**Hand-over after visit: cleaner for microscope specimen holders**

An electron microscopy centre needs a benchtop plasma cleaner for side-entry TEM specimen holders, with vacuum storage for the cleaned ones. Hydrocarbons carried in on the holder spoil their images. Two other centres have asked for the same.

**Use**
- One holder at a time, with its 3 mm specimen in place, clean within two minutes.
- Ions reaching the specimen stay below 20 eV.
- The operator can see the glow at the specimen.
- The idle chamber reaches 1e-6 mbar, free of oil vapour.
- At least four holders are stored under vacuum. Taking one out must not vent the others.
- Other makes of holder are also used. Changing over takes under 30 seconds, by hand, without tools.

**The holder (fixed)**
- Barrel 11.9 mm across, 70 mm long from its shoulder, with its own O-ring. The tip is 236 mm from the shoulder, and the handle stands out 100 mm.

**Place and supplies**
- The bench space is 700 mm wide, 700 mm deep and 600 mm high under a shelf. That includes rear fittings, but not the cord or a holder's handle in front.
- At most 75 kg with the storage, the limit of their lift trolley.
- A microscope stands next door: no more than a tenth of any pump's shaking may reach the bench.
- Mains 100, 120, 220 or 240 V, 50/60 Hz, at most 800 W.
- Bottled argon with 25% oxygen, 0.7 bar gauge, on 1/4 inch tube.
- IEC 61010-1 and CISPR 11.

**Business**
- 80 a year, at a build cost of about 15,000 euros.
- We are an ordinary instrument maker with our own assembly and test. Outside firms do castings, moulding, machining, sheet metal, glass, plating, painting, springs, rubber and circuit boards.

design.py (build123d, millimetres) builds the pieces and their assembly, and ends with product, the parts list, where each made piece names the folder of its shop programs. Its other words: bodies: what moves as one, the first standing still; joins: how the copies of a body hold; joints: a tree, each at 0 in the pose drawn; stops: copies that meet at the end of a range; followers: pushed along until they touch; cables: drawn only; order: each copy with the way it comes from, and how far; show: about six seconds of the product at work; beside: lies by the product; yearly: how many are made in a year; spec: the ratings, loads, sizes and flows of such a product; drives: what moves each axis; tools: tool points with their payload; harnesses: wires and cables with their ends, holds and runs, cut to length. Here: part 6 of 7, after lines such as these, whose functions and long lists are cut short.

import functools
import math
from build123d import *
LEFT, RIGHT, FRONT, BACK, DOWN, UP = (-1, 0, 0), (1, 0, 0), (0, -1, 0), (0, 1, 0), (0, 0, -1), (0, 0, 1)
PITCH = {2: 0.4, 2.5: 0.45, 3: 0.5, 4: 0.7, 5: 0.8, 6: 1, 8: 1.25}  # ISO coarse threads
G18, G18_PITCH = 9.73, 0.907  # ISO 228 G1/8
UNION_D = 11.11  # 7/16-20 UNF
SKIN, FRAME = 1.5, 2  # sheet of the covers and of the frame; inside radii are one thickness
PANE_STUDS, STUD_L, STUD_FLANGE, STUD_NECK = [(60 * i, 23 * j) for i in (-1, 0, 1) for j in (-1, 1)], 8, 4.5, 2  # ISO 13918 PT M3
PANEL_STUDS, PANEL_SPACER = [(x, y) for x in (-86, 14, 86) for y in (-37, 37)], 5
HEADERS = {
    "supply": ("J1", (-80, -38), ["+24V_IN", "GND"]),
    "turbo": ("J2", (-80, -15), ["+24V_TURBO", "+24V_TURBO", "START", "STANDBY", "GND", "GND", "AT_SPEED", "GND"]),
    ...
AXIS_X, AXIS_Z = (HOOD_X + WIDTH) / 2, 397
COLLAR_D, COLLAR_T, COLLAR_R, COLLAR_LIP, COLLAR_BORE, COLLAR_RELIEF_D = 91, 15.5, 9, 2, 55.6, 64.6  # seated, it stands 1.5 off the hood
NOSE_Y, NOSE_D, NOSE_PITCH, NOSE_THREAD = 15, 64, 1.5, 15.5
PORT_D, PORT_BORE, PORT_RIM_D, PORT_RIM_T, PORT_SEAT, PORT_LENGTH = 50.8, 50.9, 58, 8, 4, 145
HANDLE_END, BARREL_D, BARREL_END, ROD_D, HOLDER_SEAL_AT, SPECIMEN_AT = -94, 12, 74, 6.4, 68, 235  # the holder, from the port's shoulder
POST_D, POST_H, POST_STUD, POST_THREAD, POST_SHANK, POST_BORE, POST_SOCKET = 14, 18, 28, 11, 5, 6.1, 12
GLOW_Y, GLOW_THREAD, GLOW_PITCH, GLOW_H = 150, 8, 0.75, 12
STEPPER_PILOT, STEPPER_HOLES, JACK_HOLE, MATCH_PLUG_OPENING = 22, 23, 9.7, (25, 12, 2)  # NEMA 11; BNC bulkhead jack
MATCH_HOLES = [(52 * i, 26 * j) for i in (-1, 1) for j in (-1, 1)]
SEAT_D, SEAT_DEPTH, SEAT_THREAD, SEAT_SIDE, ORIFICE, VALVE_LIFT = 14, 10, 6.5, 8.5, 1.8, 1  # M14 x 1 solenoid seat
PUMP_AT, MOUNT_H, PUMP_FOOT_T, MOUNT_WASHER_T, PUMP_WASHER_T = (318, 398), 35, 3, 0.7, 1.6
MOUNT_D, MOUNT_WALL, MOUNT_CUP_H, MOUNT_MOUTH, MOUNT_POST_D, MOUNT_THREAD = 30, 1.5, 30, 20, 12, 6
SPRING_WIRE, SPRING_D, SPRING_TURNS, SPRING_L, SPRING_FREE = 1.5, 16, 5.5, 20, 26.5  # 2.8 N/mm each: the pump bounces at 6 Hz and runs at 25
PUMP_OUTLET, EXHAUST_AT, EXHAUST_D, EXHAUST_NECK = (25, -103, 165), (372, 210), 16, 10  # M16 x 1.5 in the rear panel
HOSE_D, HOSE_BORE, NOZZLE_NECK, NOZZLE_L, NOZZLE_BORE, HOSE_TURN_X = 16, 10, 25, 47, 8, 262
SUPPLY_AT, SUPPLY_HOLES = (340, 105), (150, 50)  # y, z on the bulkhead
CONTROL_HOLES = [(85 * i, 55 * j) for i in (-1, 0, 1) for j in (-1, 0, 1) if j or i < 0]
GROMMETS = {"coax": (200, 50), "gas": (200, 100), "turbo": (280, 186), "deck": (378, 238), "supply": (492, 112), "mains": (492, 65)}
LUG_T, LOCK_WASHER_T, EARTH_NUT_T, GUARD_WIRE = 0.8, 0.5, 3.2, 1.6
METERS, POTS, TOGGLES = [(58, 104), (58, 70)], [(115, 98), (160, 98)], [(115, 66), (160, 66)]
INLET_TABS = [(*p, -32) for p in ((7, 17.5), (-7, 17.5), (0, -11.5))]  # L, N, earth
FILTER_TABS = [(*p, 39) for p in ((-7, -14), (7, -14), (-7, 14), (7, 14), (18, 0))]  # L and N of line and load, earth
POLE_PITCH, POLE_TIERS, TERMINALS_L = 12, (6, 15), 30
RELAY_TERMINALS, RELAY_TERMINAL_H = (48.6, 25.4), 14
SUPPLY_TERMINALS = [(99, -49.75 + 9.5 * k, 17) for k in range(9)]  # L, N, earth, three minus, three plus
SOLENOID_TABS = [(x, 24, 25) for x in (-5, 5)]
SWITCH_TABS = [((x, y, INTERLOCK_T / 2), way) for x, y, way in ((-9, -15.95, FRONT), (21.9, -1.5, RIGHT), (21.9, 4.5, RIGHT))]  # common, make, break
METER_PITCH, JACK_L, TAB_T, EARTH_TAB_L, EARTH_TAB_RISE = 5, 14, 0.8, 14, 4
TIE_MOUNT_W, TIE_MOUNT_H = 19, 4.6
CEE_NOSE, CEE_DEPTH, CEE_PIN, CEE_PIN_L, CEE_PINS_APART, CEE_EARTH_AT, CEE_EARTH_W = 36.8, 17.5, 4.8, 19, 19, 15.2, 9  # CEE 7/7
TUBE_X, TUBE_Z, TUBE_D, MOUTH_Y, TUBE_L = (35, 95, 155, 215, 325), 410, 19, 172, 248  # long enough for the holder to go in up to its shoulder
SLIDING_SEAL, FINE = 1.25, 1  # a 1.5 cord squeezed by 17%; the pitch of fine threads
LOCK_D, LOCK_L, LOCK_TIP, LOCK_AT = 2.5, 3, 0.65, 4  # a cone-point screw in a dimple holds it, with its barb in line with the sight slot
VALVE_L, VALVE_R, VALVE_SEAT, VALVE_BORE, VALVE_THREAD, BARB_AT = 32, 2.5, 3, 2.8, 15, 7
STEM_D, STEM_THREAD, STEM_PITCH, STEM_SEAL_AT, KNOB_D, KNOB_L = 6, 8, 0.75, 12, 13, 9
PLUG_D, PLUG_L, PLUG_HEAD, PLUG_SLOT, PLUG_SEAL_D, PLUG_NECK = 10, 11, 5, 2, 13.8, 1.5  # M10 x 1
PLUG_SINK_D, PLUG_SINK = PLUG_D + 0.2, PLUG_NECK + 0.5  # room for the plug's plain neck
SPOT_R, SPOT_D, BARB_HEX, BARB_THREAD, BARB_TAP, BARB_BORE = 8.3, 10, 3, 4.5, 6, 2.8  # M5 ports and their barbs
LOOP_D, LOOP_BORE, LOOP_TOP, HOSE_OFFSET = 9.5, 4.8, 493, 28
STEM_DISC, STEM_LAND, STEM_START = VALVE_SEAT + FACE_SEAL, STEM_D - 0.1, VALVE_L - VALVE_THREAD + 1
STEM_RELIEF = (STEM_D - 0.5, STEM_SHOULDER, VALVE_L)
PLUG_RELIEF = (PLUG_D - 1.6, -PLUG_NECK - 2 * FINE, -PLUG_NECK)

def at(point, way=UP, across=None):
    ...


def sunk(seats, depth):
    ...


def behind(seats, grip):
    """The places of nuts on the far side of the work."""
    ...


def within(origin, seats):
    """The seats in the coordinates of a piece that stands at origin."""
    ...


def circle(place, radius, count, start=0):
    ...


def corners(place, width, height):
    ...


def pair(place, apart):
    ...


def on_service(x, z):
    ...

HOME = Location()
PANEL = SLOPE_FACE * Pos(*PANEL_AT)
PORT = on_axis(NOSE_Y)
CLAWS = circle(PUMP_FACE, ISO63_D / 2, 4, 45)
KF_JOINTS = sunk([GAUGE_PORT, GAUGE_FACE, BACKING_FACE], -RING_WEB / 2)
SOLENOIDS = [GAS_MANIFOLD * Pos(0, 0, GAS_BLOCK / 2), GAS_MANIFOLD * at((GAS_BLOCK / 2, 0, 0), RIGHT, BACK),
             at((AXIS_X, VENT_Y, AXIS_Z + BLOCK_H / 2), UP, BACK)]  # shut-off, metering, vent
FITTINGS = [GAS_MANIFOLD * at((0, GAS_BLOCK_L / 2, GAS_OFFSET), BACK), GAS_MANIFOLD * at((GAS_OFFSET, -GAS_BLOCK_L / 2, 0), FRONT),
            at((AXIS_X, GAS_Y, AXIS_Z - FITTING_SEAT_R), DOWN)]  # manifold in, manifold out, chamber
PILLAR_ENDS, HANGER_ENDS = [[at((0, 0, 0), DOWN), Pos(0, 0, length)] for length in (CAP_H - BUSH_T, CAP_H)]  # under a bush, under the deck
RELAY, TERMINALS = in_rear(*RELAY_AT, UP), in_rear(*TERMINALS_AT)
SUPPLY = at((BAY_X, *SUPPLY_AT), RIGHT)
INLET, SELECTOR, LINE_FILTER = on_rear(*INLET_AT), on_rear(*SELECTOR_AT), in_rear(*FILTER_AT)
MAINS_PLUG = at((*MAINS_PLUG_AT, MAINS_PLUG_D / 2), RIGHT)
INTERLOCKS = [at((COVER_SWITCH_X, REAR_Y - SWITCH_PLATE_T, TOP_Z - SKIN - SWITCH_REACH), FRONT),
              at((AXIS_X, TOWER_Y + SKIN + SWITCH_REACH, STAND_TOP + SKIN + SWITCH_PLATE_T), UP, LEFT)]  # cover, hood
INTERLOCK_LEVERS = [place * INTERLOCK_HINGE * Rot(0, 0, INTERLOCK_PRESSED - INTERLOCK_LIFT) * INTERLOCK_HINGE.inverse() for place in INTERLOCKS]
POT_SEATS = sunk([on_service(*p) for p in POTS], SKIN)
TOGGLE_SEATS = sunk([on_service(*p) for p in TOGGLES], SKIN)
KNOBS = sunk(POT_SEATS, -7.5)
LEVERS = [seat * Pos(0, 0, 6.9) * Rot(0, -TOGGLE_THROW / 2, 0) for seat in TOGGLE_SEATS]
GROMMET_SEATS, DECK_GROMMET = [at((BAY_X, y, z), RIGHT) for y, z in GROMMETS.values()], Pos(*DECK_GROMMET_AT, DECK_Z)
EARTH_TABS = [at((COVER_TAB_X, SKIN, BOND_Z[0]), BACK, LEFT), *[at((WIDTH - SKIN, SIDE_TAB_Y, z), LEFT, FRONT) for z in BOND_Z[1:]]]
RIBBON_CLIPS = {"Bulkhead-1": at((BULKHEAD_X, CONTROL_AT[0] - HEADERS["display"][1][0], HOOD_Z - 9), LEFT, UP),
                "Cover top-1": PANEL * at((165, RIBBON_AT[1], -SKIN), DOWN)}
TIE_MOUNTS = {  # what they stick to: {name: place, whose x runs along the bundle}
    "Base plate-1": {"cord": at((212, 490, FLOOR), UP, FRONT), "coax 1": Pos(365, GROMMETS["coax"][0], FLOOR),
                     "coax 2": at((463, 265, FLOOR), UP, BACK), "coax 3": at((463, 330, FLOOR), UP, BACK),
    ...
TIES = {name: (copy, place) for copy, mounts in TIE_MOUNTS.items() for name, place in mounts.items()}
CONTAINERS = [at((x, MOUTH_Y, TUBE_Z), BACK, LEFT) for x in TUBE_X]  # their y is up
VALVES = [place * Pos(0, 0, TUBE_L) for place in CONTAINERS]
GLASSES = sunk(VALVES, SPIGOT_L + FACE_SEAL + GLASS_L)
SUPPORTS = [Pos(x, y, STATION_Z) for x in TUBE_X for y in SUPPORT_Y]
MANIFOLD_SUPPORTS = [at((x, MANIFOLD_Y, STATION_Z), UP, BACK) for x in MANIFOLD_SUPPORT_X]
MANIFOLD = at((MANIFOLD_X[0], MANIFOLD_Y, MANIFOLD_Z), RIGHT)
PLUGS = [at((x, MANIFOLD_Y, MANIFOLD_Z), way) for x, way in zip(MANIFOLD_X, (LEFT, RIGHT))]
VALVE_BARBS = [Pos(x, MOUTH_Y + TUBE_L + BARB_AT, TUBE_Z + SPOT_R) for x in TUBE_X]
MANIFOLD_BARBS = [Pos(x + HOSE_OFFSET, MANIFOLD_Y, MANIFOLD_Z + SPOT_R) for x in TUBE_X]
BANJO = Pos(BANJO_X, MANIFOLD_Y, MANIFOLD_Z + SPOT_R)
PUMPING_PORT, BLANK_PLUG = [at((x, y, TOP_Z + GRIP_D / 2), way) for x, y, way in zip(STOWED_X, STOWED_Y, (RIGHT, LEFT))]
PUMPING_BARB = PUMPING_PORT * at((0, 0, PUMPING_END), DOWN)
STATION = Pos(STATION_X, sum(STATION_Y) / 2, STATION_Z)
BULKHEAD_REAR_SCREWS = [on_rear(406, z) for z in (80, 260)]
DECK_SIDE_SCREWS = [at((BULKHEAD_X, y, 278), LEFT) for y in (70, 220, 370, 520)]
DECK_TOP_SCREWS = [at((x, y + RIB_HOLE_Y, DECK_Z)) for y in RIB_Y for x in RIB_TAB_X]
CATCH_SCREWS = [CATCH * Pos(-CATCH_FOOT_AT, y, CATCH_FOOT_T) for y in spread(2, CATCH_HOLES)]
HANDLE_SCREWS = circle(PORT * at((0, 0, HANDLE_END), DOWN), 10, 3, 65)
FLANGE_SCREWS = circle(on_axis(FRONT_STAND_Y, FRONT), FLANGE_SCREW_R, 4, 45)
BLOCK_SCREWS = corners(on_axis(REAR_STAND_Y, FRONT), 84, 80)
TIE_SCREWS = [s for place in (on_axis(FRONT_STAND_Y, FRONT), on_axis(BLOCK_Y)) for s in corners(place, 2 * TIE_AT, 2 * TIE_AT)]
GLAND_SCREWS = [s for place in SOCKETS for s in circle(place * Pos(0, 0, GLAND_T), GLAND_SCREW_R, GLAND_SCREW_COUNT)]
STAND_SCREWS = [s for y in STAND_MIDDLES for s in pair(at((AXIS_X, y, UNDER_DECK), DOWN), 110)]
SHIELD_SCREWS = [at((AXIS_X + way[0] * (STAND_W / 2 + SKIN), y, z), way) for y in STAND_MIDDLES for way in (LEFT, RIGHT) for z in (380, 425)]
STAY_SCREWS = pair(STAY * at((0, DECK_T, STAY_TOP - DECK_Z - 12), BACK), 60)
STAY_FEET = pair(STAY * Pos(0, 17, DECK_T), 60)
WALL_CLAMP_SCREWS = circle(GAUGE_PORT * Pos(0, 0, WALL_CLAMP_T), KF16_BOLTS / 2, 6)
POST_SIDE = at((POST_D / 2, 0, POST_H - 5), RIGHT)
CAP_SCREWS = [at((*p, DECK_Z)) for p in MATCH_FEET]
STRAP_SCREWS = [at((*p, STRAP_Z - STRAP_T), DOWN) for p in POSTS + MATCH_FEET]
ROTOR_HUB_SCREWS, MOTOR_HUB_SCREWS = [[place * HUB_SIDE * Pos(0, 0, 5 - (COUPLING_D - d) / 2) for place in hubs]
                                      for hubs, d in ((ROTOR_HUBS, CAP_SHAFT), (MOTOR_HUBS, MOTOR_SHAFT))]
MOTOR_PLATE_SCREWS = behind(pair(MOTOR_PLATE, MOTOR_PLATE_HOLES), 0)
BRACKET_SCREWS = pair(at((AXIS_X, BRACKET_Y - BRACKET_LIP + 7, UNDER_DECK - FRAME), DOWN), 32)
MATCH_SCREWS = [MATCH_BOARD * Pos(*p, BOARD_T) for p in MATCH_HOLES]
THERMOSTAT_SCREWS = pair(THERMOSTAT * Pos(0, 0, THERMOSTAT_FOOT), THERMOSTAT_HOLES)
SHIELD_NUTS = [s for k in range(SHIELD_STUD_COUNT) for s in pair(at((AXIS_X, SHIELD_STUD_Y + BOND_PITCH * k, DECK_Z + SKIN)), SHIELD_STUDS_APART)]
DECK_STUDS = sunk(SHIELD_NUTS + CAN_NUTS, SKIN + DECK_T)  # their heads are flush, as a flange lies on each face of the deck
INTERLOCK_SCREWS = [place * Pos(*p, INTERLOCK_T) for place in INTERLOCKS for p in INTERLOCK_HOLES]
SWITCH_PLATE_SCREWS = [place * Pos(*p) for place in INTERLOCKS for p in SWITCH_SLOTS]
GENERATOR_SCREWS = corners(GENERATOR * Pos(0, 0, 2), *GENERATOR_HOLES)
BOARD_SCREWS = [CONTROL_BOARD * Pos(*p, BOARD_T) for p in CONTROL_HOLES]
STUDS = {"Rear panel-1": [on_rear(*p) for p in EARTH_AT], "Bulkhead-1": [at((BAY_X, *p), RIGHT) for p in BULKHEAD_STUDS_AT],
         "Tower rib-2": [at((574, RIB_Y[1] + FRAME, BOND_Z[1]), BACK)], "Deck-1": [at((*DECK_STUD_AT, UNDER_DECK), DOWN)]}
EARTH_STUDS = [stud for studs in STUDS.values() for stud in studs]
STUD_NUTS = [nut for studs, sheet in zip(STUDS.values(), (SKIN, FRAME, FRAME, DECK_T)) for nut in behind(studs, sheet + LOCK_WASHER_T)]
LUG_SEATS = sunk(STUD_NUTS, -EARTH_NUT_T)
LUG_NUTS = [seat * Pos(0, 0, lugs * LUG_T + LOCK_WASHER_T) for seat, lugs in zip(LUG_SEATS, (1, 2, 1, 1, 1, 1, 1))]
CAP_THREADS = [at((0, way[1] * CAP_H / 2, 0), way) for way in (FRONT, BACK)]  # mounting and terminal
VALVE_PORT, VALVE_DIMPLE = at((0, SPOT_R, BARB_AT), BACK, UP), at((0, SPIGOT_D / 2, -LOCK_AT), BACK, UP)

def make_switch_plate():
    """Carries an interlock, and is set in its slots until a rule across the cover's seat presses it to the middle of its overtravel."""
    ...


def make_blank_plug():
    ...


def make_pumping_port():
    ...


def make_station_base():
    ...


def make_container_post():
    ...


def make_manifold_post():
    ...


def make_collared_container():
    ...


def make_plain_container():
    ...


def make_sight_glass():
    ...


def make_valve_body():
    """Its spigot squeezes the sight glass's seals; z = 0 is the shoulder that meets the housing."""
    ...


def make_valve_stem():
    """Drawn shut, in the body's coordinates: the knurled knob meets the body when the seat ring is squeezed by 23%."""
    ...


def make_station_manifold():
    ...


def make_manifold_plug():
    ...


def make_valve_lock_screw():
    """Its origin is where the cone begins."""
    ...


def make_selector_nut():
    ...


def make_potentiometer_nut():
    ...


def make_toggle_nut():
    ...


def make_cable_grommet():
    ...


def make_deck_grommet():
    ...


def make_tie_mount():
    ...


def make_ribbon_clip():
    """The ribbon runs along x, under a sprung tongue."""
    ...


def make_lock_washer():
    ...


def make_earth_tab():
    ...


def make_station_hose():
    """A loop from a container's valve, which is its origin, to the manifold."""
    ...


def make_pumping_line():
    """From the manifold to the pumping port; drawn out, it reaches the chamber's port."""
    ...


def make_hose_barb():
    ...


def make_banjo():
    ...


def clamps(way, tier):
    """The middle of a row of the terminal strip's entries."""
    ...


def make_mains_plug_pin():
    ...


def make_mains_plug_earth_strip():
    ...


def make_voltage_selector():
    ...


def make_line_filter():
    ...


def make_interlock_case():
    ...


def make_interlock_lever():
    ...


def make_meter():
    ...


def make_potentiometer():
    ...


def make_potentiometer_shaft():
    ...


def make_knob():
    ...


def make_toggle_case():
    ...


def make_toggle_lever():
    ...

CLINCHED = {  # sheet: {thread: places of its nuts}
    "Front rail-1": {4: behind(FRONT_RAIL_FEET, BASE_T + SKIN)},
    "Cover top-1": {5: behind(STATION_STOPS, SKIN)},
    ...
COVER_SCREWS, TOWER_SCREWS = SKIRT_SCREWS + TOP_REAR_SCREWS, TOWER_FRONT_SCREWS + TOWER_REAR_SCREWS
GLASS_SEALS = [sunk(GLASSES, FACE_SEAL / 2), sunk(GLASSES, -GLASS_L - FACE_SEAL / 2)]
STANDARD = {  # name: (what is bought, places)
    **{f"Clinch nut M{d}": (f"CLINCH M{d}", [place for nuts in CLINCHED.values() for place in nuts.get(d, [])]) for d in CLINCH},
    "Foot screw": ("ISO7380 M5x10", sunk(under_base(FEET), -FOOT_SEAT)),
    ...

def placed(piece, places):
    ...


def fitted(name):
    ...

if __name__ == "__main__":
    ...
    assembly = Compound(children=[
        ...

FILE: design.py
        *placed(make_mains_plug_pin(), pair(MAINS_PLUG, CEE_PINS_APART)),  # Mains plug pin
        *placed(make_mains_plug_earth_strip(), circle(MAINS_PLUG, 0, 2)),  # Mains plug earth strip
        SELECTOR * make_voltage_selector(),  # Voltage selector-1
        *placed(make_selector_nut(), behind([SELECTOR], SKIN)),  # Selector nut
        LINE_FILTER * make_line_filter(),  # Line filter-1
        *placed(make_interlock_case(), INTERLOCKS),  # Interlock case
        *placed(make_interlock_lever(), INTERLOCK_LEVERS),  # Interlock lever
        *placed(make_switch_plate(), INTERLOCKS),  # Switch plate
        *placed(make_cable_grommet(), GROMMET_SEATS),  # Cable grommet
        DECK_GROMMET * make_deck_grommet(),  # Deck grommet-1
        *placed(make_tie_mount(), [place for _, place in TIES.values()]),  # Tie mount
        *placed(make_ribbon_clip(), RIBBON_CLIPS.values()),  # Ribbon clip
        *placed(make_earth_tab(), EARTH_TABS),  # Earth tab
        *placed(make_lock_washer(), sunk(STUD_NUTS + LUG_NUTS, LOCK_WASHER_T)),  # Lock washer
        *placed(make_meter(), [on_service(*p) for p in METERS]),  # Meter
        *placed(make_potentiometer(), POT_SEATS),  # Potentiometer
        *placed(make_potentiometer_shaft(), POT_SEATS),  # Potentiometer shaft
        *placed(make_potentiometer_nut(), sunk(POT_SEATS, -SKIN)),  # Potentiometer nut
        *placed(make_knob(), KNOBS),  # Knob
        *placed(make_toggle_case(), TOGGLE_SEATS),  # Toggle case
        *placed(make_toggle_lever(), LEVERS),  # Toggle lever
        *placed(make_toggle_nut(), sunk(TOGGLE_SEATS, -SKIN)),  # Toggle nut

        STATION * make_station_base(),  # Station base-1
        *placed(make_container_post(), SUPPORTS),  # Container post
        *placed(make_manifold_post(), MANIFOLD_SUPPORTS),  # Manifold post
        *placed(make_collared_container(), CONTAINERS[:4]),  # Collared container
        CONTAINERS[4] * make_plain_container(),  # Plain container-1
        *placed(make_sight_glass(), GLASSES),  # Sight glass
        *placed(make_valve_body(), VALVES),  # Valve body
        *placed(make_valve_stem(), VALVES),  # Valve stem
        *placed(make_valve_lock_screw(), [place * VALVE_DIMPLE for place in VALVES]),  # Valve lock screw
        MANIFOLD * make_station_manifold(),  # Station manifold-1
        *placed(make_manifold_plug(), PLUGS),  # Manifold plug
        *placed(make_hose_barb(), VALVE_BARBS + MANIFOLD_BARBS + [PUMPING_BARB]),  # Hose barb
        *placed(make_station_hose(), sunk(VALVE_BARBS, -BARB_HEX)),  # Station hose
        BANJO * make_banjo(),  # Banjo-1
        HOME * make_pumping_line(),  # Pumping line-1
        PUMPING_PORT * make_pumping_port(),  # Pumping port-1
        BLANK_PLUG * make_blank_plug(),  # Blank plug-1

        *fitted("Clinch nut M3"),  # Clinch nut M3
        *fitted("Clinch nut M4"),  # Clinch nut M4
        *fitted("Clinch nut M5"),  # Clinch nut M5
        *fitted("Foot screw"),  # Foot screw
        *fitted("Base screw"),  # Base screw
        *fitted("Frame screw"),  # Frame screw
        *fitted("Unit screw"),  # Unit screw
        *fitted("Cover screw"),  # Cover screw
        *fitted("Cover bolt"),  # Cover bolt
        *fitted("Hood screw"),  # Hood screw
        *fitted("Window nut"),  # Window nut
        *fitted("Hinge screw"),  # Hinge screw
        *fitted("Bezel screw"),  # Bezel screw
        *fitted("Display nut"),  # Display nut
        *fitted("Board standoff"),  # Board standoff
        *fitted("Match standoff"),  # Match standoff
        *fitted("Pan screw"),  # Pan screw
        *fitted("Can screw"),  # Can screw
        *fitted("Deck stud"),  # Deck stud
        *fitted("Deck nut"),  # Deck nut
        *fitted("Rear unit screw"),  # Rear unit screw
        *fitted("Supply screw"),  # Supply screw
        *fitted("Fan screw"),  # Fan screw
        *fitted("Chamber fan screw"),  # Chamber fan screw
        *fitted("Inlet screw"),  # Inlet screw
        *fitted("Earth stud"),  # Earth stud
        *fitted("Earth nut"),  # Earth nut
        *fitted("Rear panel nut"),  # Rear panel nut
        *fitted("Interlock screw"),  # Interlock screw
        *fitted("Transformer bolt"),  # Transformer bolt
        *fitted("Transformer washer"),  # Transformer washer
        *fitted("Transformer nut"),  # Transformer nut
        *fitted("Mount screw"),  # Mount screw
        *fitted("Pump screw"),  # Pump screw
        *fitted("Knob set screw"),  # Knob set screw
        *fitted("Chamber screw"),  # Chamber screw
        *fitted("Gland screw"),  # Gland screw
        *fitted("Stand screw"),  # Stand screw
        *fitted("Wall clamp screw"),  # Wall clamp screw
        *fitted("Comb screw"),  # Comb screw
        *fitted("Antenna set screw"),  # Antenna set screw
        *fitted("Coupling set screw"),  # Coupling set screw
        *fitted("Home magnet"),  # Home magnet
        *fitted("Stepper screw"),  # Stepper screw
        *fitted("Gas manifold screw"),  # Gas manifold screw
        *fitted("Handle screw"),  # Handle screw
        *fitted("Post screw"),  # Post screw
        *fitted("Post set screw"),  # Post set screw
        *fitted("Stem stop screw"),  # Stem stop screw
        *fitted("Station pad"),  # Station pad
        *fitted("Station stop screw"),  # Station stop screw
        *fitted("Quartz seal"),  # Quartz seal
        *fitted("Port seal"),  # Port seal
        *fitted("Holder seal"),  # Holder seal
        *fitted("Stopper seal"),  # Stopper seal
        *fitted("Solenoid seal"),  # Solenoid seal
        *fitted("Fitting seal"),  # Fitting seal
        *fitted("Glass seal"),  # Glass seal
        *fitted("Stem seal"),  # Stem seal
        *fitted("Seat seal"),  # Seat seal
        *fitted("Metering seal"),  # Metering seal
        *fitted("Plug seal"),  # Plug seal
    ])


# ======== Words for the product

WHITE, BLUE = "white paint", "#0a6fb0 paint"
STEEL, STAINLESS, SHEET_ALLOY, ALLOY, BRASS = "steel DC01", "stainless steel 304L", "aluminium 5052-H32", "aluminium 6061-T6", "brass C360"
ACETAL = "acetal (POM)"

GRADES = {"ISO": {"material": "stainless steel A2", "finish": "stainless steel"}, "ORI": {"material": "rubber FKM"}}  # screws and nuts, O-rings

MADE = [  # material, finish, pieces
    (STEEL, WHITE, ["Cover top", "Cover side", "Cover cheek", "Door jamb", "Front rail", "Door", "Service panel", "Rear panel", "Station base"]),
    (STEEL, BLUE, ["Hood shell", "Hood front", "Hood back", "Tower panel"]),
    (STEEL, "zinc steel", ["Side rail", "Bulkhead", "Tower rib"]),
    (SHEET_ALLOY, BLUE, ["Base plate"]),
    (SHEET_ALLOY, "aluminium", ["Deck", "Block stay", "Shield", "Match can", "Motor bracket", "Motor plate", "Window frame", "Switch plate"]),
    (ALLOY, "black anodised", ["Collar", "Container post", "Manifold post"]),
    (ALLOY, "aluminium", ["Front stand", "Rear stand", "Gas manifold", "Backing nozzle"]),
    (ALLOY, "polished aluminium", ["Valve body", "Station manifold", "Manifold plug", "Pumping port"]),
    (ALLOY, "nickel", ["Port", "Collared container", "Plain container"]),
    (STAINLESS, "stainless steel", ["Front flange", "Pumping block", "Gland ring", "Tie rod"]),
    ("stainless steel 303", "stainless steel", ["Valve stem"]),
    ("stainless steel 316", "stainless steel", ["Gas inlet tube", "Gas feed tube", "Gas riser"]),
    ("copper", "silver", ["Antenna", "Match coil", "Shunt coil", "Earth strap", "Return strap", "Live strap", "Feed strap", "Load strap", "Coil strap"]),
    (BRASS, "brass", ["Antenna post", "Earth pillar"]),
    ("PTFE", "white plastic", ["Cushion ring", "Antenna comb"]),
    (ACETAL, "white plastic", ["Blank plug", "Coupling disc"]),
    ("PEEK", "tan plastic", ["Rotor hub", "Motor hub", "Live bush"]),
    ("quartz glass", "clear", ["Quartz tube"]),
    ("borosilicate glass 3.3", "clear", ["Sight glass"]),
    ("ABS", "white plastic", ["Bezel"]),
    ("PET", "white plastic", ["Overlay"]),
    ("acrylic", "#c81428 plastic", ["Display filter"]),
    ("FR4", "green plastic", ["Display board", "Control board", "Match board"]),
]


def xyz(vector):
    return [round(v, 4) for v in vector]


def threads(male, d, length, seats=(HOME,), pitch=None):
    """Threads that run that far down from the seats."""
    return [{"male": male, "d": d, "pitch": pitch or PITCH[d], "from": xyz(a.position), "to": xyz(b.position)}
            for a, b in zip(seats, sunk(seats, length))]


def unit(bought, *parts):
    """The pieces of a bought unit, each as name, material, finish, grams and its threads if it has any."""
    return {name: {"bought": bought, "material": material, "finish": finish, "grams": grams, **({"threads": rest[0]} if rest else {})}
            for name, material, finish, grams, *rest in parts}


PIECES = {
    **{name: {"folder": name.lower().replace(" ", "_"), "material": material, "finish": finish} for material, finish, names in MADE for name in names},
    **{name: {"bought": bought, **GRADES.get(bought[:3], {})} for name, (bought, _) in STANDARD.items()},
    **unit("rubber foot 29 x 19 with steel washer, for M5", ("Foot", "rubber", "black rubber", 14)),
    **unit("piano hinge 36 open x 1.2, pin 3, 185 long, steel", ("Hinge fixed leaf", "steel", WHITE, 55), ("Hinge door leaf", "steel", WHITE, 40)),
    **unit("magnetic push-to-open catch, 54 long with a front foot, throw 14, holds 12 N on its self-adhesive strike",
           ("Door catch", "ABS", "white plastic", 7.9), ("Catch plunger", "POM", "white plastic", 2.1), ("Catch strike", "steel", "zinc steel", 0.9)),
    **unit("shielding window 150 x 62 x 2, clear, UV blocking, with laminated wire mesh and a silver contact rim", ("Window pane", "PC", "clear", 24)),
    **unit("weld stud M3 x 8, ISO 13918 PT, steel 4.8, copper plated",
           ("Weld stud", "mild steel S235", "copper plated steel", 0.43, threads(True, 3, STUD_L - STUD_NECK, [Pos(0, 0, STUD_L)]))),
    **unit("light pipe 5.5 x 7, shank 3.9, red", ("Lamp lens", "PC", "#a81c20 plastic", 0.2)),
    **unit("light pipe 5.5 x 7, shank 3.9, opal", ("Delay lens", "PC", "white plastic", 0.2)),
    **unit("hexagon standoff M3 x 5, female-female, 5.5 across flats, brass",
           ("Panel spacer", "brass", "brass", 0.8, threads(False, 3, PANEL_SPACER, [Pos(0, 0, PANEL_SPACER)]))),
    **unit("hexagon standoff M4 x 40, female-female, 7 across flats, brass",
           ("Post pillar", "brass", "brass", 12, threads(False, 4, 10, PILLAR_ENDS))),
    **unit("side-entry TEM specimen holder, double tilt", ("Holder rod", "titanium grade 2", "stainless steel", 65),
           ("Holder handle", "aluminium", "black anodised", 170, threads(False, 2, 7, within(PORT, HANDLE_SCREWS))),
           ("Holder socket", "brass", "brass", 4)),

    **unit("turbomolecular drag pump with brushless motor and drive, ISO-K63, 70 l/s, 24 V 110 W", ("Turbo case", "stainless steel", "stainless steel", 927),
           ("Turbo foot", "aluminium", "aluminium", 1320), ("Turbo rotor", "aluminium", "aluminium", 360)),
    **unit("ISO-K 63 centring ring, stainless, with FKM O-ring 75.6 x 5.3", ("Turbo ring", "stainless steel", "stainless steel", 39.7),
           ("Turbo seal", "rubber FKM", "black rubber", 10.4)),
    **unit("ISO-K 63 wall claw with bolt M8 x 35", ("Claw", "aluminium", "aluminium", 17), ("Claw bolt", "steel", "zinc steel", 22, threads(True, 8, 12.1))),
    **unit("KF16 centring ring, stainless, with FKM O-ring 18 x 5", ("KF ring", "stainless steel", "stainless steel", 2.5),
           ("KF seal", "rubber FKM", "black rubber", 2.6)),
    **unit("KF16 clamp of two hinged halves, with swing bolt and wing nut", ("KF clamp half", "aluminium", "aluminium", 21.5),
           ("KF clamp bolt", "steel", "zinc steel", 14)),
    **unit("KF16 bulkhead clamp half", ("Wall clamp", "aluminium", "aluminium", 15)),
    **unit("vacuum pipe fitting elbow KF16", ("Gauge elbow", "stainless steel", "stainless steel", 82)),
    **unit("vacuum gauge KF16, Pirani", ("Gauge port", "stainless steel", "stainless steel", 37), ("Gauge head", "ABS", "dark grey plastic", 70)),
    **unit("vacuum hose 10 x 16, wire-reinforced", ("Backing hose", "rubber NBR", "black rubber", 62)),
    **unit("exhaust hose 10 x 16", ("Exhaust hose", "silicone", "black rubber", 38)),
    **unit("bulkhead silencer M16 x 1.5 with hose tail 10", ("Exhaust silencer", "brass", "nickel", 50, threads(True, EXHAUST_D, EXHAUST_NECK, pitch=1.5))),
    **unit("lock nut M16 x 1.5", ("Exhaust nut", "brass", "nickel", 9, threads(False, EXHAUST_D, -5, pitch=1.5))),
    **unit("ear clamp 16, stainless", ("Hose clip", "stainless steel", "stainless steel", 2.5)),
    **unit("diaphragm vacuum pump, four heads, 1.2 m3/h, 1.5 mbar, with motor 230 V 120 W and thermal switch", ("Pump heads", "aluminium", "aluminium", 3200),
           ("Pump motor", "steel", "dark grey paint", 3700), ("Pump shaft", "steel", "steel", 400)),
    **unit(f"captive spring isolator 30 x 35, two tapped holes M6, 2.8 N/mm, for 10 to 25 N, spring {SPRING_FREE} free",
           ("Mount cup", "steel", "zinc steel", 45, threads(False, 6, MOUNT_THREAD, [at((0, 0, 0), DOWN)])), ("Mount spring", "spring steel", "zinc steel", 3.6),
           ("Mount plate", "steel", "zinc steel", 17, threads(False, 6, MOUNT_THREAD, [Pos(0, 0, MOUNT_H)])), ("Mount rubber", "rubber", "black rubber", 1)),

    **unit("air variable capacitor 20 to 445 pF, 750 V", ("Load capacitor end", "steatite", "white plastic", 40, threads(False, 4, 8, CAP_THREADS)),
           ("Load capacitor stator", "aluminium", "aluminium", 32), ("Load capacitor rotor", "aluminium", "aluminium", 29)),
    **unit("air variable capacitor 12 to 150 pF, 3 kV", ("Tune capacitor end", "steatite", "white plastic", 40, threads(False, 4, 8, CAP_THREADS)),
           ("Tune capacitor stator", "aluminium", "aluminium", 41), ("Tune capacitor rotor", "aluminium", "aluminium", 44)),
    **unit("ceramic RF capacitor 270 pF, 2 kV, 10 A, on M4 pillars", ("Padder", "brass", "silver", 35, threads(False, 4, 8, HANGER_ENDS))),
    **unit("ceramic RF capacitor 150 pF, 5 kV, 15 A, on M4 pillars", ("Terminating capacitor", "brass", "silver", 35, threads(False, 4, 8, HANGER_ENDS))),
    **unit("stepper motor NEMA 11, 32 long, shaft 5, 0.67 A, 0.06 N m, with socket",
           ("Stepper", "steel", "black paint", 107, threads(False, 2.5, 2.5, corners(HOME, STEPPER_HOLES, STEPPER_HOLES))),
           ("Stepper shaft", "steel", "steel", 3.5)),
    **unit("RF current sense transformer 1:20 on a ferrite ring, 11 x 5 x 4.5", ("Current transformer", "ferrite", "copper", 1.5)),
    **unit("light sensor, phototransistor for visible light in a panel holder M8 x 0.75, with leads",
           ("Glow sensor", "brass", "chrome", 4, threads(True, GLOW_THREAD, 2 - GLOW_H, pitch=GLOW_PITCH))),
    **unit("panel nut M8 x 0.75", ("Glow sensor nut", "brass", "nickel", 0.6, threads(False, GLOW_THREAD, -2, pitch=GLOW_PITCH))),
    **unit("snap disc thermostat with fixed bracket, normally closed, 70 C, 10 A", ("Thermostat", "bakelite", "black plastic", 6)),
    **unit("BNC bulkhead jack with long solder pin, 50 ohm", ("RF jack", "brass", "nickel", 9, threads(True, 9.5, 7, pitch=0.794))),
    **unit("panel nut 3/8-32", ("Jack nut", "brass", "nickel", 1.4, threads(False, 9.5, -2.4, pitch=0.794))),
    **unit("RF generator module 13.56 MHz, 100 W out, 230 V 300 W, air cooled", ("RF generator", "aluminium", "aluminium", 4000)),

    **unit("cartridge solenoid valve 2/2, normally closed, with FKM tip, M14 x 1, 24 V 3 W",
           ("Solenoid", "stainless steel", "black plastic", 85, threads(True, SEAT_D, 6, pitch=1)), ("Solenoid plunger", "stainless steel", "stainless steel", 6),
           ("Solenoid tip", "rubber FKM", "black rubber", 0.03)),
    **unit("proportional cartridge solenoid valve 2/2, normally closed, needle in its own seat, 0 to 35 sccm at 0.7 bar, M14 x 1, 24 V 3 W",
           ("Metering solenoid", "stainless steel", "black plastic", 86, threads(True, SEAT_D, 6, pitch=1)), ("Metering plunger", "stainless steel", "stainless steel", 6)),
    **unit("sintered vent filter M5 with orifice 0.5, 2 l/min, stainless", ("Vent filter", "stainless steel", "stainless steel", 3, threads(True, 5, 4))),
    **unit("in-line gas filter, sintered 2 micron, 1/4 tube compression ends, stainless", ("Gas filter", "stainless steel", "stainless steel", 95)),

    **unit("compression fitting, 1/4 tube to G1/8, stainless", ("Gas fitting", "stainless steel", "stainless steel", 25, threads(True, G18, 7, pitch=G18_PITCH))),
    **unit("compression union, 1/4 tube, stainless", ("Riser union", "stainless steel", "stainless steel", 36)),
    **unit("compression bulkhead union, 1/4 tube, stainless", ("Gas union", "stainless steel", "stainless steel", 32, threads(True, UNION_D, 18, pitch=1.27))),
    **unit("lock nut 7/16-20, stainless", ("Union lock nut", "stainless steel", "stainless steel", 4.4, threads(False, UNION_D, -4.5, pitch=1.27))),
    **unit("compression nut with ferrules, 1/4 tube, stainless",
           ("Union tube nut", "stainless steel", "stainless steel", 9, threads(False, UNION_D, -8, pitch=1.27))),

    **unit("toroidal autotransformer 0-100-120-220-230-240 V, 700 VA, with thermal fuse", ("Transformer", "steel", "black plastic", 4700)),
    **unit("enclosed power supply 24 V 200 W, 8.8 A, 215 x 115 x 30",
           ("Power supply", "aluminium", "aluminium", 660, threads(False, 4, 4, corners(at((0, 0, 0), DOWN), *SUPPLY_HOLES)))),
    **unit("solid state relay 10 A, 24 to 380 V AC, control 3 to 32 V DC", ("Pump relay", "PBT-GF30", "black plastic", 103)),
    **unit("chassis terminal block, 3 poles of 4 spring clamps, 4 mm2, 500 V", ("Terminal strip", "PA6", "white plastic", 26)),
    **unit("axial fan with brushless motor, 120 x 120 x 25, 24 V 4 W, 135 m3/h",
           ("Fan frame", "PBT-GF30", "black plastic", 101.5), ("Fan rotor", "PBT-GF30", "black plastic", 70)),
    **unit("axial fan with brushless motor, 60 x 60 x 25, 24 V 2 W, 38 m3/h",
           ("Chamber fan frame", "PBT-GF30", "black plastic", 37.7), ("Chamber fan rotor", "PBT-GF30", "black plastic", 26)),
    **unit("IEC appliance inlet with two-pole switch and fuse T8A, prewired, C14, 10 A, screwed",
           ("Mains inlet", "PA6", "black plastic", 28), ("Mains rocker", "PA6", "black plastic", 1.5)),
    **unit("European mains plug CEE 7/7, 10 A, moulded on its cord", ("Mains plug", "PVC", "black plastic", 38),
           ("Mains plug pin", "brass", "nickel", 2.9), ("Mains plug earth strip", "brass", "nickel", 0.6)),
    **unit("voltage selector 100-120-220-240 V, 10 A, M20 x 1", ("Voltage selector", "PA6", "black plastic", 16, threads(True, 20, 8, pitch=1))),
    **unit("panel nut M20 x 1", ("Selector nut", "PA6", "black plastic", 1, threads(False, 20, -4, pitch=1))),
    **unit("mains line filter 250 V 10 A, chassis mount", ("Line filter", "steel", "tin", 110)),
    **unit("lever microswitch V3, roller lever 25 mm, 5 A 250 V", ("Interlock case", "pbt", "black plastic", 6.1),
           ("Interlock lever", "stainless steel 304", "stainless steel", 0.84)),
    **unit("rubber grommet for a 25 mm hole, 25 x 19, 2 mm panel", ("Cable grommet", "rubber", "black rubber", 3)),
    **unit("rubber grommet for a 20 mm hole, 20 x 14, 3 mm panel", ("Deck grommet", "rubber", "black rubber", 3)),
    **unit("adhesive cable tie mount 19 x 19", ("Tie mount", "PA6", "white plastic", 0.9)),
    **unit("adhesive flat cable clip 18 x 14, for 10-way ribbon", ("Ribbon clip", "PA6", "white plastic", 1)),
    **unit("toothed lock washer DIN 6798 A 4.3", ("Lock washer", "stainless steel", "stainless steel", 0.13)),
    **unit("toothed lock washer DIN 6798 A 6.4", ("Mount washer", "stainless steel", "stainless steel", 0.33)),
    **unit("split lock washer DIN 127 B 6", ("Pump washer", "stainless steel", "stainless steel", 0.9)),
    **unit("wire finger guard 120", ("Fan guard", "steel", "chrome", 32)),
    **unit("fan filter 120 with open-cell foam mat, 124 x 124 x 10", ("Air filter frame", "ABS", "black plastic", 36),
           ("Air filter mat", "PU foam", "dark grey foam", 2)),
    **unit("weld-on earth tab 6.3 x 0.8", ("Earth tab", "steel", "nickel", 1)),
    **unit("panel meter 48 x 24, LCD, 24 V", ("Meter", "ABS", "black plastic", 35)),
    **unit("rotary potentiometer 16 mm, 10k linear, D shaft 20, M7", ("Potentiometer", "steel", "zinc steel", 6.5, threads(True, 7, -7, pitch=0.75)),
           ("Potentiometer shaft", "aluminium", "aluminium", 1.6)),
    **unit("panel nut M7 x 0.75", ("Potentiometer nut", "brass", "nickel", 0.8, threads(False, 7, -2, pitch=0.75))),
    **unit("control knob with set screw, 15 x 16, 6 mm shaft, aluminium",
           ("Knob", "aluminium", "black anodised", 5.8, threads(False, 3, 4.5, [at((0, 7.5, 6), BACK)]))),
    **unit("miniature toggle switch, one pole, on-off, bush M6 x 0.75, 3 A", ("Toggle case", "PA6", "blue plastic", 4, threads(True, 6, -9, pitch=0.75)),
           ("Toggle lever", "brass", "chrome", 0.8)),
    **unit("panel nut M6 x 0.75", ("Toggle nut", "brass", "nickel", 0.4, threads(False, 6, -2, pitch=0.75))),

    **unit("hose barb M5 with gasket, for bore 4.8", ("Hose barb", "stainless steel", "stainless steel", 2.7, threads(True, 5, BARB_THREAD))),
    **unit("vacuum tubing 4.8 x 9.5, 195 long", ("Station hose", "rubber FKM", "black rubber", 19)),
    **unit("vacuum tubing 4.8 x 9.5, 1000 long", ("Pumping line", "rubber FKM", "black rubber", 97)),
    **unit("set screw with cone point M2.5 x 3, ISO 4027, stainless",
           ("Valve lock screw", "stainless steel A2", "stainless steel", 0.08, threads(True, LOCK_D, (LOCK_D - LOCK_TIP) / 2 - LOCK_L))),
    **unit("banjo elbow M5 with gaskets and hose barb, for bore 4.8", ("Banjo", "stainless steel", "stainless steel", 14, threads(True, 5, BARB_THREAD))),
}
for name, words in {
    "Collar": {"threads": threads(False, NOSE_D, COLLAR_T - COLLAR_LIP - 2 * NOSE_PITCH, [Pos(0, 0, COLLAR_T - COLLAR_LIP)], NOSE_PITCH)},
    "Front flange": {"threads": threads(True, NOSE_D, -NOSE_THREAD, pitch=NOSE_PITCH)},
    "Antenna post": {"threads": threads(True, 4, -POST_THREAD, [Pos(0, 0, -POST_STUD)]) + threads(False, 4, 4, [POST_SIDE])},
    "Valve body": {"threads": threads(False, STEM_THREAD, VALVE_THREAD, [Pos(0, 0, VALVE_L)], STEM_PITCH)},
    "Valve stem": {"threads": threads(True, STEM_THREAD, STEM_RELIEF[1] - STEM_START, [Pos(0, 0, STEM_RELIEF[1])], STEM_PITCH)},
    "Station manifold": {"threads": threads(False, PLUG_D, PLUG_L + FINE - PLUG_SINK, within(MANIFOLD, sunk(PLUGS, PLUG_SINK)), FINE)},
    "Manifold plug": {"threads": threads(True, PLUG_D, PLUG_L + PLUG_RELIEF[1], [Pos(0, 0, PLUG_RELIEF[1])], FINE)},
    "Backing hose": {"tube": HOSE_D},
    "Exhaust hose": {"tube": HOSE_D},
    "Station hose": {"tube": LOOP_D},
    "Pumping line": {"tube": LOOP_D},
    **dict.fromkeys(["Cable grommet", "Deck grommet"], {"flexible": True}),  # rubber rings that are folded into their holes
    **dict.fromkeys(["Holder rod", "Holder handle", "Holder socket", "Holder seal", "Handle screw"], {"prop": True}),
}.items():
    PIECES[name].update(words)


def each(name, count):
    return [f"{name}-{k + 1}" for k in range(count)]


def copies(name, seats):
    """The names of the standard parts that sit on these seats."""
    return [f"{name}-{STANDARD[name][1].index(seat) + 1}" for seat in seats]


def put(names, way=UP, travel=40):
    return {"put": [names] if isinstance(names, str) else names, "from": xyz(way), "travel": travel}


def led(names, *path):
    """A step whose way, counted from the place outward, has several straight moves."""
    return {"put": [names] if isinstance(names, str) else names, "path": [xyz(move) for move in path]}


def driven(name, seats=None, travel=25):
    """The steps that put standard parts on their seats, one for each way that they come from."""
    ways = {}
    for seat in seats or STANDARD[name][1]:
        ways.setdefault(tuple(xyz(seat.z_axis.direction)), []).append(seat)
    return [put(copies(name, group), way, travel) for way, group in ways.items()]


def clinched(sheet):
    return [{"put": [sheet]}, *[step for d, places in CLINCHED[sheet].items() for step in driven(f"Clinch nut M{d}", places, 4)]]


def stuck(*hosts):
    """The steps that stick the tie mounts on these copies."""
    return [put([TIE_COPIES[name] for name in TIE_MOUNTS[host]], next(iter(TIE_MOUNTS[host].values())).z_axis.direction, 10) for host in hosts]


def earth_nuts(seats):
    return [put(name, seat.z_axis.direction, 25) for seat, nut in zip(seats, copies("Earth nut", seats)) for name in (nut.replace("Earth nut", "Lock washer"), nut)]


def earth_studs(sheet):
    return driven("Earth stud", STUDS[sheet]) + earth_nuts([STUD_NUTS[EARTH_STUDS.index(stud)] for stud in STUDS[sheet]])


def group(name, *steps):
    return {"group": name, "steps": [{"put": [step]} if isinstance(step, str) else step for step in steps]}


def joint(name, kind, axis, on="frame", **words):
    return {"name": name, "type": kind, "on": on, "moves": name, "at": xyz(axis.position), "axis": xyz(axis.direction), **words}


def solenoid_steps(k):
    way = SOLENOIDS[k - 1].z_axis.direction
    return [put(f"Solenoid seal-{k}", way), put(SOLENOID_COPIES[k - 1], way)]


def fitting_steps(k):
    way = FITTINGS[k - 1].z_axis.direction
    return [put(f"Fitting seal-{k}", way), put(f"Gas fitting-{k}", way)]


def interlock_steps(k):
    way, screws = INTERLOCKS[k - 1].z_axis.direction, slice(2 * k - 2, 2 * k)
    return [put(f"Switch plate-{k}", way), *driven("Frame screw", SWITCH_PLATE_SCREWS[screws]),
            put([f"Interlock {part}-{k}" for part in ("case", "lever")], way), *driven("Interlock screw", INTERLOCK_SCREWS[screws])]


def kf_clamp_steps(k, way):
    lugs, side = KF_JOINTS[k].x_axis.direction, KF_JOINTS[k].y_axis.direction
    return [led(f"KF clamp half-{k}", side * 17, (-60, 0, 0)), led(f"KF clamp half-{k + 2}", side * -17, (-60, 0, 0)),
            led(f"KF clamp bolt-{k}", lugs * 12, Vector(way) * 60)]


OUTWARD = PANEL.z_axis.direction
TIE_COPIES = dict(zip(TIES, each("Tie mount", len(TIES))))
PLACES = range(1, len(TUBE_X) + 1)
CONTAINER_NAMES = each("Collared container", 4) + ["Plain container-1"]
LENSES = each("Lamp lens", 4) + ["Delay lens-1"]
HOLDER = ["Holder rod-1", "Holder handle-1", "Holder socket-1"]
PLUG_COPIES = ["Mains plug-1", *each("Mains plug pin", 2), *each("Mains plug earth strip", 2)]
TUNERS, GAS_VALVES = ["load capacitor", "tune capacitor"], ["gas valve", "metering valve", "vent valve"]
SOLENOID_COPIES = [["Solenoid-1", "Solenoid plunger-1", "Solenoid tip-1"], ["Metering solenoid-1", "Metering plunger-1"],
                   ["Solenoid-2", "Solenoid plunger-2", "Solenoid tip-2"]]
SETTINGS, TEST_SWITCHES = ["gas knob", "power knob"], ["gas switch", "RF switch"]

ORDER = [
    group("front rail", *clinched("Front rail-1")),
    group("side rail", *clinched("Side rail-1")),
    group("front rib", *clinched("Tower rib-1")),
    group("rear rib", *clinched("Tower rib-2"), *earth_studs("Tower rib-2"), *stuck("Tower rib-2")),
    group("bulkhead", *clinched("Bulkhead-1"), put(each("Board standoff", len(CONTROL_HOLES)), RIGHT), put(each("Cable grommet", len(GROMMETS)), RIGHT),
          *earth_studs("Bulkhead-1"), *stuck("Bulkhead-1"), put("Ribbon clip-1", LEFT), put("Power supply-1", RIGHT), *driven("Supply screw"),
          put("Control board-1", LEFT), *driven("Pan screw", BOARD_SCREWS)),
    group("rear panel", *clinched("Rear panel-1"), put(["Fan frame-1", "Fan rotor-1"], FRONT), put(["Air filter frame-1", "Air filter mat-1"], BACK),
          *driven("Fan screw", travel=50), put("Fan guard-1", FRONT),
          put(["Line filter-1", "Pump relay-1", "Terminal strip-1"], FRONT), *driven("Rear unit screw"), *driven("Rear panel nut"),
          *earth_studs("Rear panel-1"), *stuck("Rear panel-1"),
          put(["Mains inlet-1", "Mains rocker-1"], BACK), *driven("Inlet screw"), put("Voltage selector-1", BACK), put("Selector nut-1", FRONT),
          *interlock_steps(1),
          put("Gas union-1", BACK), put("Union lock nut-1", FRONT), put("Union tube nut-1", FRONT),
          put("Exhaust silencer-1", BACK), put("Exhaust nut-1", FRONT), *earth_nuts(LUG_NUTS[:2])),
    group("service panel", *clinched("Service panel-1"), put(["Door catch-1", "Catch plunger-1"], FRONT, 60), *driven("Pan screw", CATCH_SCREWS),
          put(each("Meter", 2), FRONT, 50), put(each("Potentiometer", 2) + each("Potentiometer shaft", 2), BACK), put(each("Potentiometer nut", 2), FRONT),
          put(each("Knob", 2), FRONT), *driven("Knob set screw", travel=8),
          led(each("Toggle case", 2) + each("Toggle lever", 2), (0, 10, 0), (1.4, 0, 0), (0, 30, 0)),
          led(each("Toggle nut", 2), (0, -8, 0), (-1.5, 0, 0), (0, -30, 0))),
    group("backing line", "Backing hose-1", put(each("Hose clip", 2), RIGHT)),
    group("exhaust line", "Exhaust hose-1", put("Hose clip-3", FRONT), put("Hose clip-4", BACK)),
    group("diaphragm pump", {"put": ["Pump heads-1", "Pump motor-1", "Pump shaft-1"]}, put("@exhaust line", BACK)),
    group("gas valves", "Gas manifold-1", *solenoid_steps(1), *driven("Metering seal"), *solenoid_steps(2), *fitting_steps(1), *fitting_steps(2)),

    group("front end", "Front flange-1", *driven("Port seal"), *fitting_steps(3), put("Gas riser-1", DOWN),
          put("Front stand-1", FRONT, 50), *driven("Chamber screw", FLANGE_SCREWS), put("Cushion ring-1", BACK)),
    group("rear end", "Pumping block-1", put("Cushion ring-2", FRONT), put("Rear stand-1", FRONT), *driven("Chamber screw", BLOCK_SCREWS),
          *solenoid_steps(3), put("Vent filter-1", BACK)),
    # Glands and seals go on the tube first, and are drawn into their rooms once the tie rods hold both ends in line
    group("plasma tube", "Quartz tube-1", put("Gland ring-1", FRONT), put("Quartz seal-1", FRONT)),
    group("chamber", "@front end", put("@plasma tube", BACK), put("Antenna-1", BACK, 240), put("Gland ring-2", BACK), put("Quartz seal-2", BACK),
          put(each("Tie rod", 4), BACK, 360), *driven("Chamber screw", TIE_SCREWS[:4]), put("@rear end", BACK), *driven("Chamber screw", TIE_SCREWS[4:]),
          *[led(f"Gland screw-{k}", seat.z_axis.direction * 20, seat.x_axis.direction * 60) for k, seat in enumerate(GLAND_SCREWS, 1)]),
    group("detector", "Match board-1", put("Current transformer-1", FRONT)),
    group("motor pair", "Motor plate-1", put(each("Stepper", 2) + each("Stepper shaft", 2), BACK), *driven("Stepper screw")),
    *[group(f"motor hub {k}", f"Motor hub-{k}", put(f"Home magnet-{k}", BACK)) for k in (1, 2)],
    group("tuning motors", *clinched("Motor bracket-1"), put(each("Match standoff", len(MATCH_HOLES)), BACK), put("RF jack-1", BACK), put("Jack nut-1", FRONT),
          put("@detector", FRONT), *driven("Pan screw", MATCH_SCREWS), put("@motor pair", BACK), *driven("Pan screw", MOTOR_PLATE_SCREWS),
          put("@motor hub 1", FRONT), put("@motor hub 2", FRONT), *driven("Coupling set screw", MOTOR_HUB_SCREWS)),
    group("coils", "Match coil-1", put(["Feed strap-1", "Coil strap-1"]), put("Shunt coil-1", DOWN), put("Load strap-1")),
    group("shield", *clinched("Shield-1"), put("Glow sensor-1", DOWN), put("Glow sensor nut-1"), put("Thermostat-1"), *driven("Pan screw", THERMOSTAT_SCREWS)),
    group("plasma module", *clinched("Deck-1"), put(copies("Deck stud", DECK_STUDS[:len(SHIELD_NUTS)]), DOWN, 12),
          put(copies("Deck stud", DECK_STUDS[len(SHIELD_NUTS):]), UP, 12), *earth_studs("Deck-1"), put("Deck grommet-1"), *stuck("Deck-1"),
          put(["Chamber fan frame-1", "Chamber fan rotor-1"], DOWN), *driven("Chamber fan screw", travel=40),
          put(["Live bush-1", "Live bush-3"]), put(each("Antenna post", 2)),
          put(["Live bush-2", "Live bush-4"], DOWN), put(each("Post pillar", 2), DOWN), put("Antenna comb-1"), *driven("Comb screw"),
          *[put([*each(f"{name} end", 2), f"{name} stator-1", f"{name} rotor-1"], DOWN, 60) for name in map(str.capitalize, TUNERS)],
          put(["Padder-1", "Terminating capacitor-1", "Earth pillar-1"], DOWN, 60), *driven("Unit screw", CAP_SCREWS),
          put(each("Rotor hub", 2), BACK), *driven("Coupling set screw", ROTOR_HUB_SCREWS), put(each("Coupling disc", 2), BACK), put("@tuning motors", BACK),
          *driven("Frame screw", BRACKET_SCREWS), put(["Earth strap-1", "Return strap-1", "Live strap-1"], DOWN),
          led("@coils", (0, -10, 0), (0, 0, -60)), *driven("Unit screw", STRAP_SCREWS),
          put("@chamber", UP, 130), *driven("Stand screw", STAND_SCREWS), *driven("Antenna set screw"),
          put("Block stay-1", BACK), *driven("Stand screw", STAY_SCREWS + STAY_FEET), put("Match can-1", DOWN, 110), *driven("Can screw"),
          put("@shield", UP, 170), *driven("Deck nut"), *driven("Frame screw", SHIELD_SCREWS), *interlock_steps(2),
          put(["KF ring-1", "KF seal-1"]), put("Gauge elbow-1"), put("Wall clamp-1", RIGHT), put("Wall clamp-2", LEFT),
          *[led(f"Wall clamp screw-{k}", (0, 0, 17), (math.copysign(60, seat.position.X - AXIS_X), 0, 0)) for k, seat in enumerate(WALL_CLAMP_SCREWS, 1)],
          put(["KF ring-2", "KF seal-2"], FRONT), put(["Gauge port-1", "Gauge head-1"], FRONT), *kf_clamp_steps(1, UP),
          *stuck("Match can-1", "Stepper-1", "Pumping block-1", "Shield-1"),
          put(["Turbo ring-1", "Turbo seal-1"], DOWN, 150), put(["Turbo case-1", "Turbo foot-1", "Turbo rotor-1"], DOWN, 150),
          *[led([f"Claw-{k}", f"Claw bolt-{k}"], (0, 0, -52), (math.copysign(24, claw.position.X - AXIS_X), 0, 0), (0, 0, -150))
            for k, claw in enumerate(CLAWS, 1)]),

    group("cover", *clinched("Cover top-1"), put("Cover side-1", LEFT), put("Cover cheek-1", RIGHT), put("Door jamb-1", RIGHT),
          put("@front rail", BACK), put("Earth tab-1", BACK), *stuck("Cover top-1"), put("Ribbon clip-2", -OUTWARD),
          put("Bezel-1", OUTWARD), *driven("Bezel screw"), put(each("Panel spacer", 6), -OUTWARD), put("Display board-1", -OUTWARD), *driven("Display nut"),
          put("Display filter-1", OUTWARD), put(LENSES, OUTWARD), put("Overlay-1", OUTWARD),
          *driven("Station stop screw")),
    group("tower panel", "Tower panel-1", put("Earth tab-2", LEFT), *stuck("Tower panel-1")),
    group("hinged door", "Door-1", put(["Hinge fixed leaf-1", "Hinge door leaf-1"], DOWN), put("Catch strike-1", BACK)),
    group("hood", "Hood shell-1", put(each("Weld stud", len(PANE_STUDS)), RIGHT), put("Hood front-1", FRONT), put("Hood back-1", BACK),
          put("Earth tab-3", LEFT), *stuck("Hood shell-1"), put("Window pane-1", RIGHT), put("Window frame-1", RIGHT), *driven("Window nut")),
    group("specimen holder", {"put": HOLDER}, *driven("Handle screw"), *driven("Holder seal", travel=180)),
    *[group(f"stem {k}", f"Valve stem-{k}", put(f"Stem seal-{k}", FRONT), put(f"Seat seal-{k}", FRONT)) for k in PLACES],
    *[group(f"valve {k}", f"Valve body-{k}", put(f"@stem {k}", BACK), put(f"Stem stop screw-{k}", DOWN)) for k in PLACES],
    group("pumping port", "Pumping port-1", put("Stopper seal-1", RIGHT), put("Hose barb-11", LEFT)),
    group("blank plug", "Blank plug-1", put("Stopper seal-2", LEFT)),
    group("station", "Station base-1", put(each("Station pad", 4), DOWN), put(each("Container post", 10) + each("Manifold post", 2)),
          *driven("Post screw", travel=12), put(CONTAINER_NAMES, FRONT, 120), put("Station manifold-1", RIGHT, 340), *driven("Post set screw", travel=50),
          *driven("Plug seal"), put("Manifold plug-1", LEFT), put("Manifold plug-2", RIGHT),
          *driven("Glass seal", GLASS_SEALS[0], 80), put(each("Sight glass", 5), BACK, 80), *driven("Glass seal", GLASS_SEALS[1]),
          *[put(f"@valve {k}", BACK) for k in PLACES], put(each("Valve lock screw", 5)), put(each("Hose barb", 10) + ["Banjo-1"]), put(each("Station hose", 5)),
          put("Pumping line-1", BACK, 120), put("@pumping port", RIGHT, 20)),

    {"put": ["Base plate-1"]}, put(each("Foot", 4), DOWN), *driven("Foot screw", travel=30), *stuck("Base plate-1"),
    put("Transformer-1"), *driven("Transformer bolt", travel=80), *driven("Transformer washer"), *driven("Transformer nut"),
    put("@side rail"), put("@service panel"), put("@bulkhead"), put("@front rib", RIGHT, 200), put("@rear rib", RIGHT, 200),
    put("@rear panel", BACK, 60), *driven("Base screw"), *driven("Frame screw", BULKHEAD_REAR_SCREWS), *earth_nuts(LUG_NUTS[2:4]),
    put("Gas inlet tube-1", FRONT), put("Gas filter-1", FRONT), put("Gas inlet tube-2", FRONT),
    put("@gas valves", FRONT), *driven("Gas manifold screw"), led("Gas feed tube-1", (0, -17, 0), (0, 0, 350)), put("Riser union-1"),
    put("RF generator-1", UP, 350), *driven("Unit screw", GENERATOR_SCREWS),
    put([copy for part in ("cup", "spring", "plate", "rubber") for copy in each(f"Mount {part}", 4)]), put(each("Mount washer", 4), DOWN), *driven("Mount screw"),
    led("@diaphragm pump", (0, -24, 0), (0, 0, 350)), put(each("Pump washer", 4), UP, 25), *driven("Pump screw"),
    led("@plasma module", (0, 0, 42), (4, 0, 0), (0, 0, 200)), *driven("Frame screw", DECK_SIDE_SCREWS + DECK_TOP_SCREWS),
    put(["KF ring-3", "KF seal-3"], LEFT), put("Backing nozzle-1", LEFT), *kf_clamp_steps(2, LEFT),
    put("@backing line", LEFT), *earth_nuts(LUG_NUTS[4:]),
    put("@tower panel", RIGHT, 180), *driven("Cover screw", TOWER_SCREWS), led("@cover", (0, 0, 20), (0, -16, 0), (0, 0, 480)), *driven("Cover screw", COVER_SCREWS),
    *driven("Cover bolt", travel=12), put("@hinged door", FRONT), *driven("Hinge screw"),
    led("@hood", (0, -17, 0), (0, 0, 250)), *driven("Hood screw"), put("Collar-1", FRONT),
    put("Port-1", FRONT, PORT_LENGTH + 10), put("@specimen holder", FRONT, SPECIMEN_AT + 15), put("@station", UP, 200), put("@blank plug"),
    put(PLUG_COPIES, BACK),
]


# ======== Wiring

LAST_INSIDE = "@backing line"  # most harnesses are laid after this step, before the covers go on


def end(copy, by, seat, pins=(), **words):
    """A harness ends on a copy: it leaves along the seat's z, and the pins stand at these places beside it."""
    places = {"pins": {str(k): xyz((seat * Pos(*p)).position) for k, p in enumerate(pins, 1)}} if pins else {}
    return {"on": copy, "by": by, "at": xyz(seat.position), "out": xyz(seat.z_axis.direction), "row": xyz(seat.x_axis.direction), **places, **words}


def tabs(copy, by, place, points, way=UP, **words):
    """An end on tabs, lugs or screws that stand at these points of a unit."""
    middle = sum((Vector(p) for p in points), Vector()) / len(points)
    return end(copy, by, place * at(middle, way), pins=[(at(middle, way).inverse() * Pos(p)).position for p in points], **words)


def header(name, **words):
    return {"board": "Control board-1", "ref": HEADERS[name][0], **words}


def strip_end(way, tier, poles=(-1, 0, 1)):
    return tabs("Terminal strip-1", "ferrule", TERMINALS * clamps(way, tier), [(k * POLE_PITCH, 0, 0) for k in poles])


def relay_end(way):
    points = [(way[0] * RELAY_TERMINALS[0] / 2, k * RELAY_TERMINALS[1] / 2, RELAY_TERMINAL_H) for k in (1, -1)]
    return tabs("Pump relay-1", "fork", RELAY, points, way, row=FRONT)


def supply_end(first, last):
    return tabs("Power supply-1", "fork", SUPPLY, SUPPLY_TERMINALS[first:last], RIGHT, row=RIGHT)


def filter_end(first, last):
    return tabs("Line filter-1", "spade 6.3", LINE_FILTER, FILTER_TABS[first:last])


def inlet_end(first, last):
    return tabs("Mains inlet-1", "spade 6.3", INLET, INLET_TABS[first:last], DOWN)


def solenoid_end(k):
    return tabs(SOLENOID_COPIES[k - 1][0], "spade 4.8", SOLENOIDS[k - 1], SOLENOID_TABS, BACK)


def interlock_ends(name, k):
    return {f"{name} {pole}": tabs(f"Interlock case-{k}", "spade 4.8", INTERLOCKS[k - 1], [tip], way) for pole, (tip, way) in zip(("common", "make"), SWITCH_TABS)}


def lug(k, way, layer=0):
    seat = LUG_SEATS[k - 1] * Pos(0, 0, layer * LUG_T)
    return {"on": f"Earth stud-{k}", "by": "ring M4", "at": xyz(seat.position), "out": way, "row": xyz(seat.z_axis.direction)}


def earth_tab(k):
    return tabs(f"Earth tab-{k}", "spade 6.3", EARTH_TABS[k - 1], [(EARTH_TAB_L, 0, EARTH_TAB_RISE + TAB_T / 2)], RIGHT)


def tied(bundle, *names, **words):
    """Cable ties on these mounts, round a bundle of that diameter."""
    return {name: {"tie": TIE_COPIES[name], "at": xyz((TIES[name][1] * Pos(0, 0, TIE_MOUNT_H + bundle / 2)).position),
                   "along": xyz(TIES[name][1].x_axis.direction), **words} for name in names}
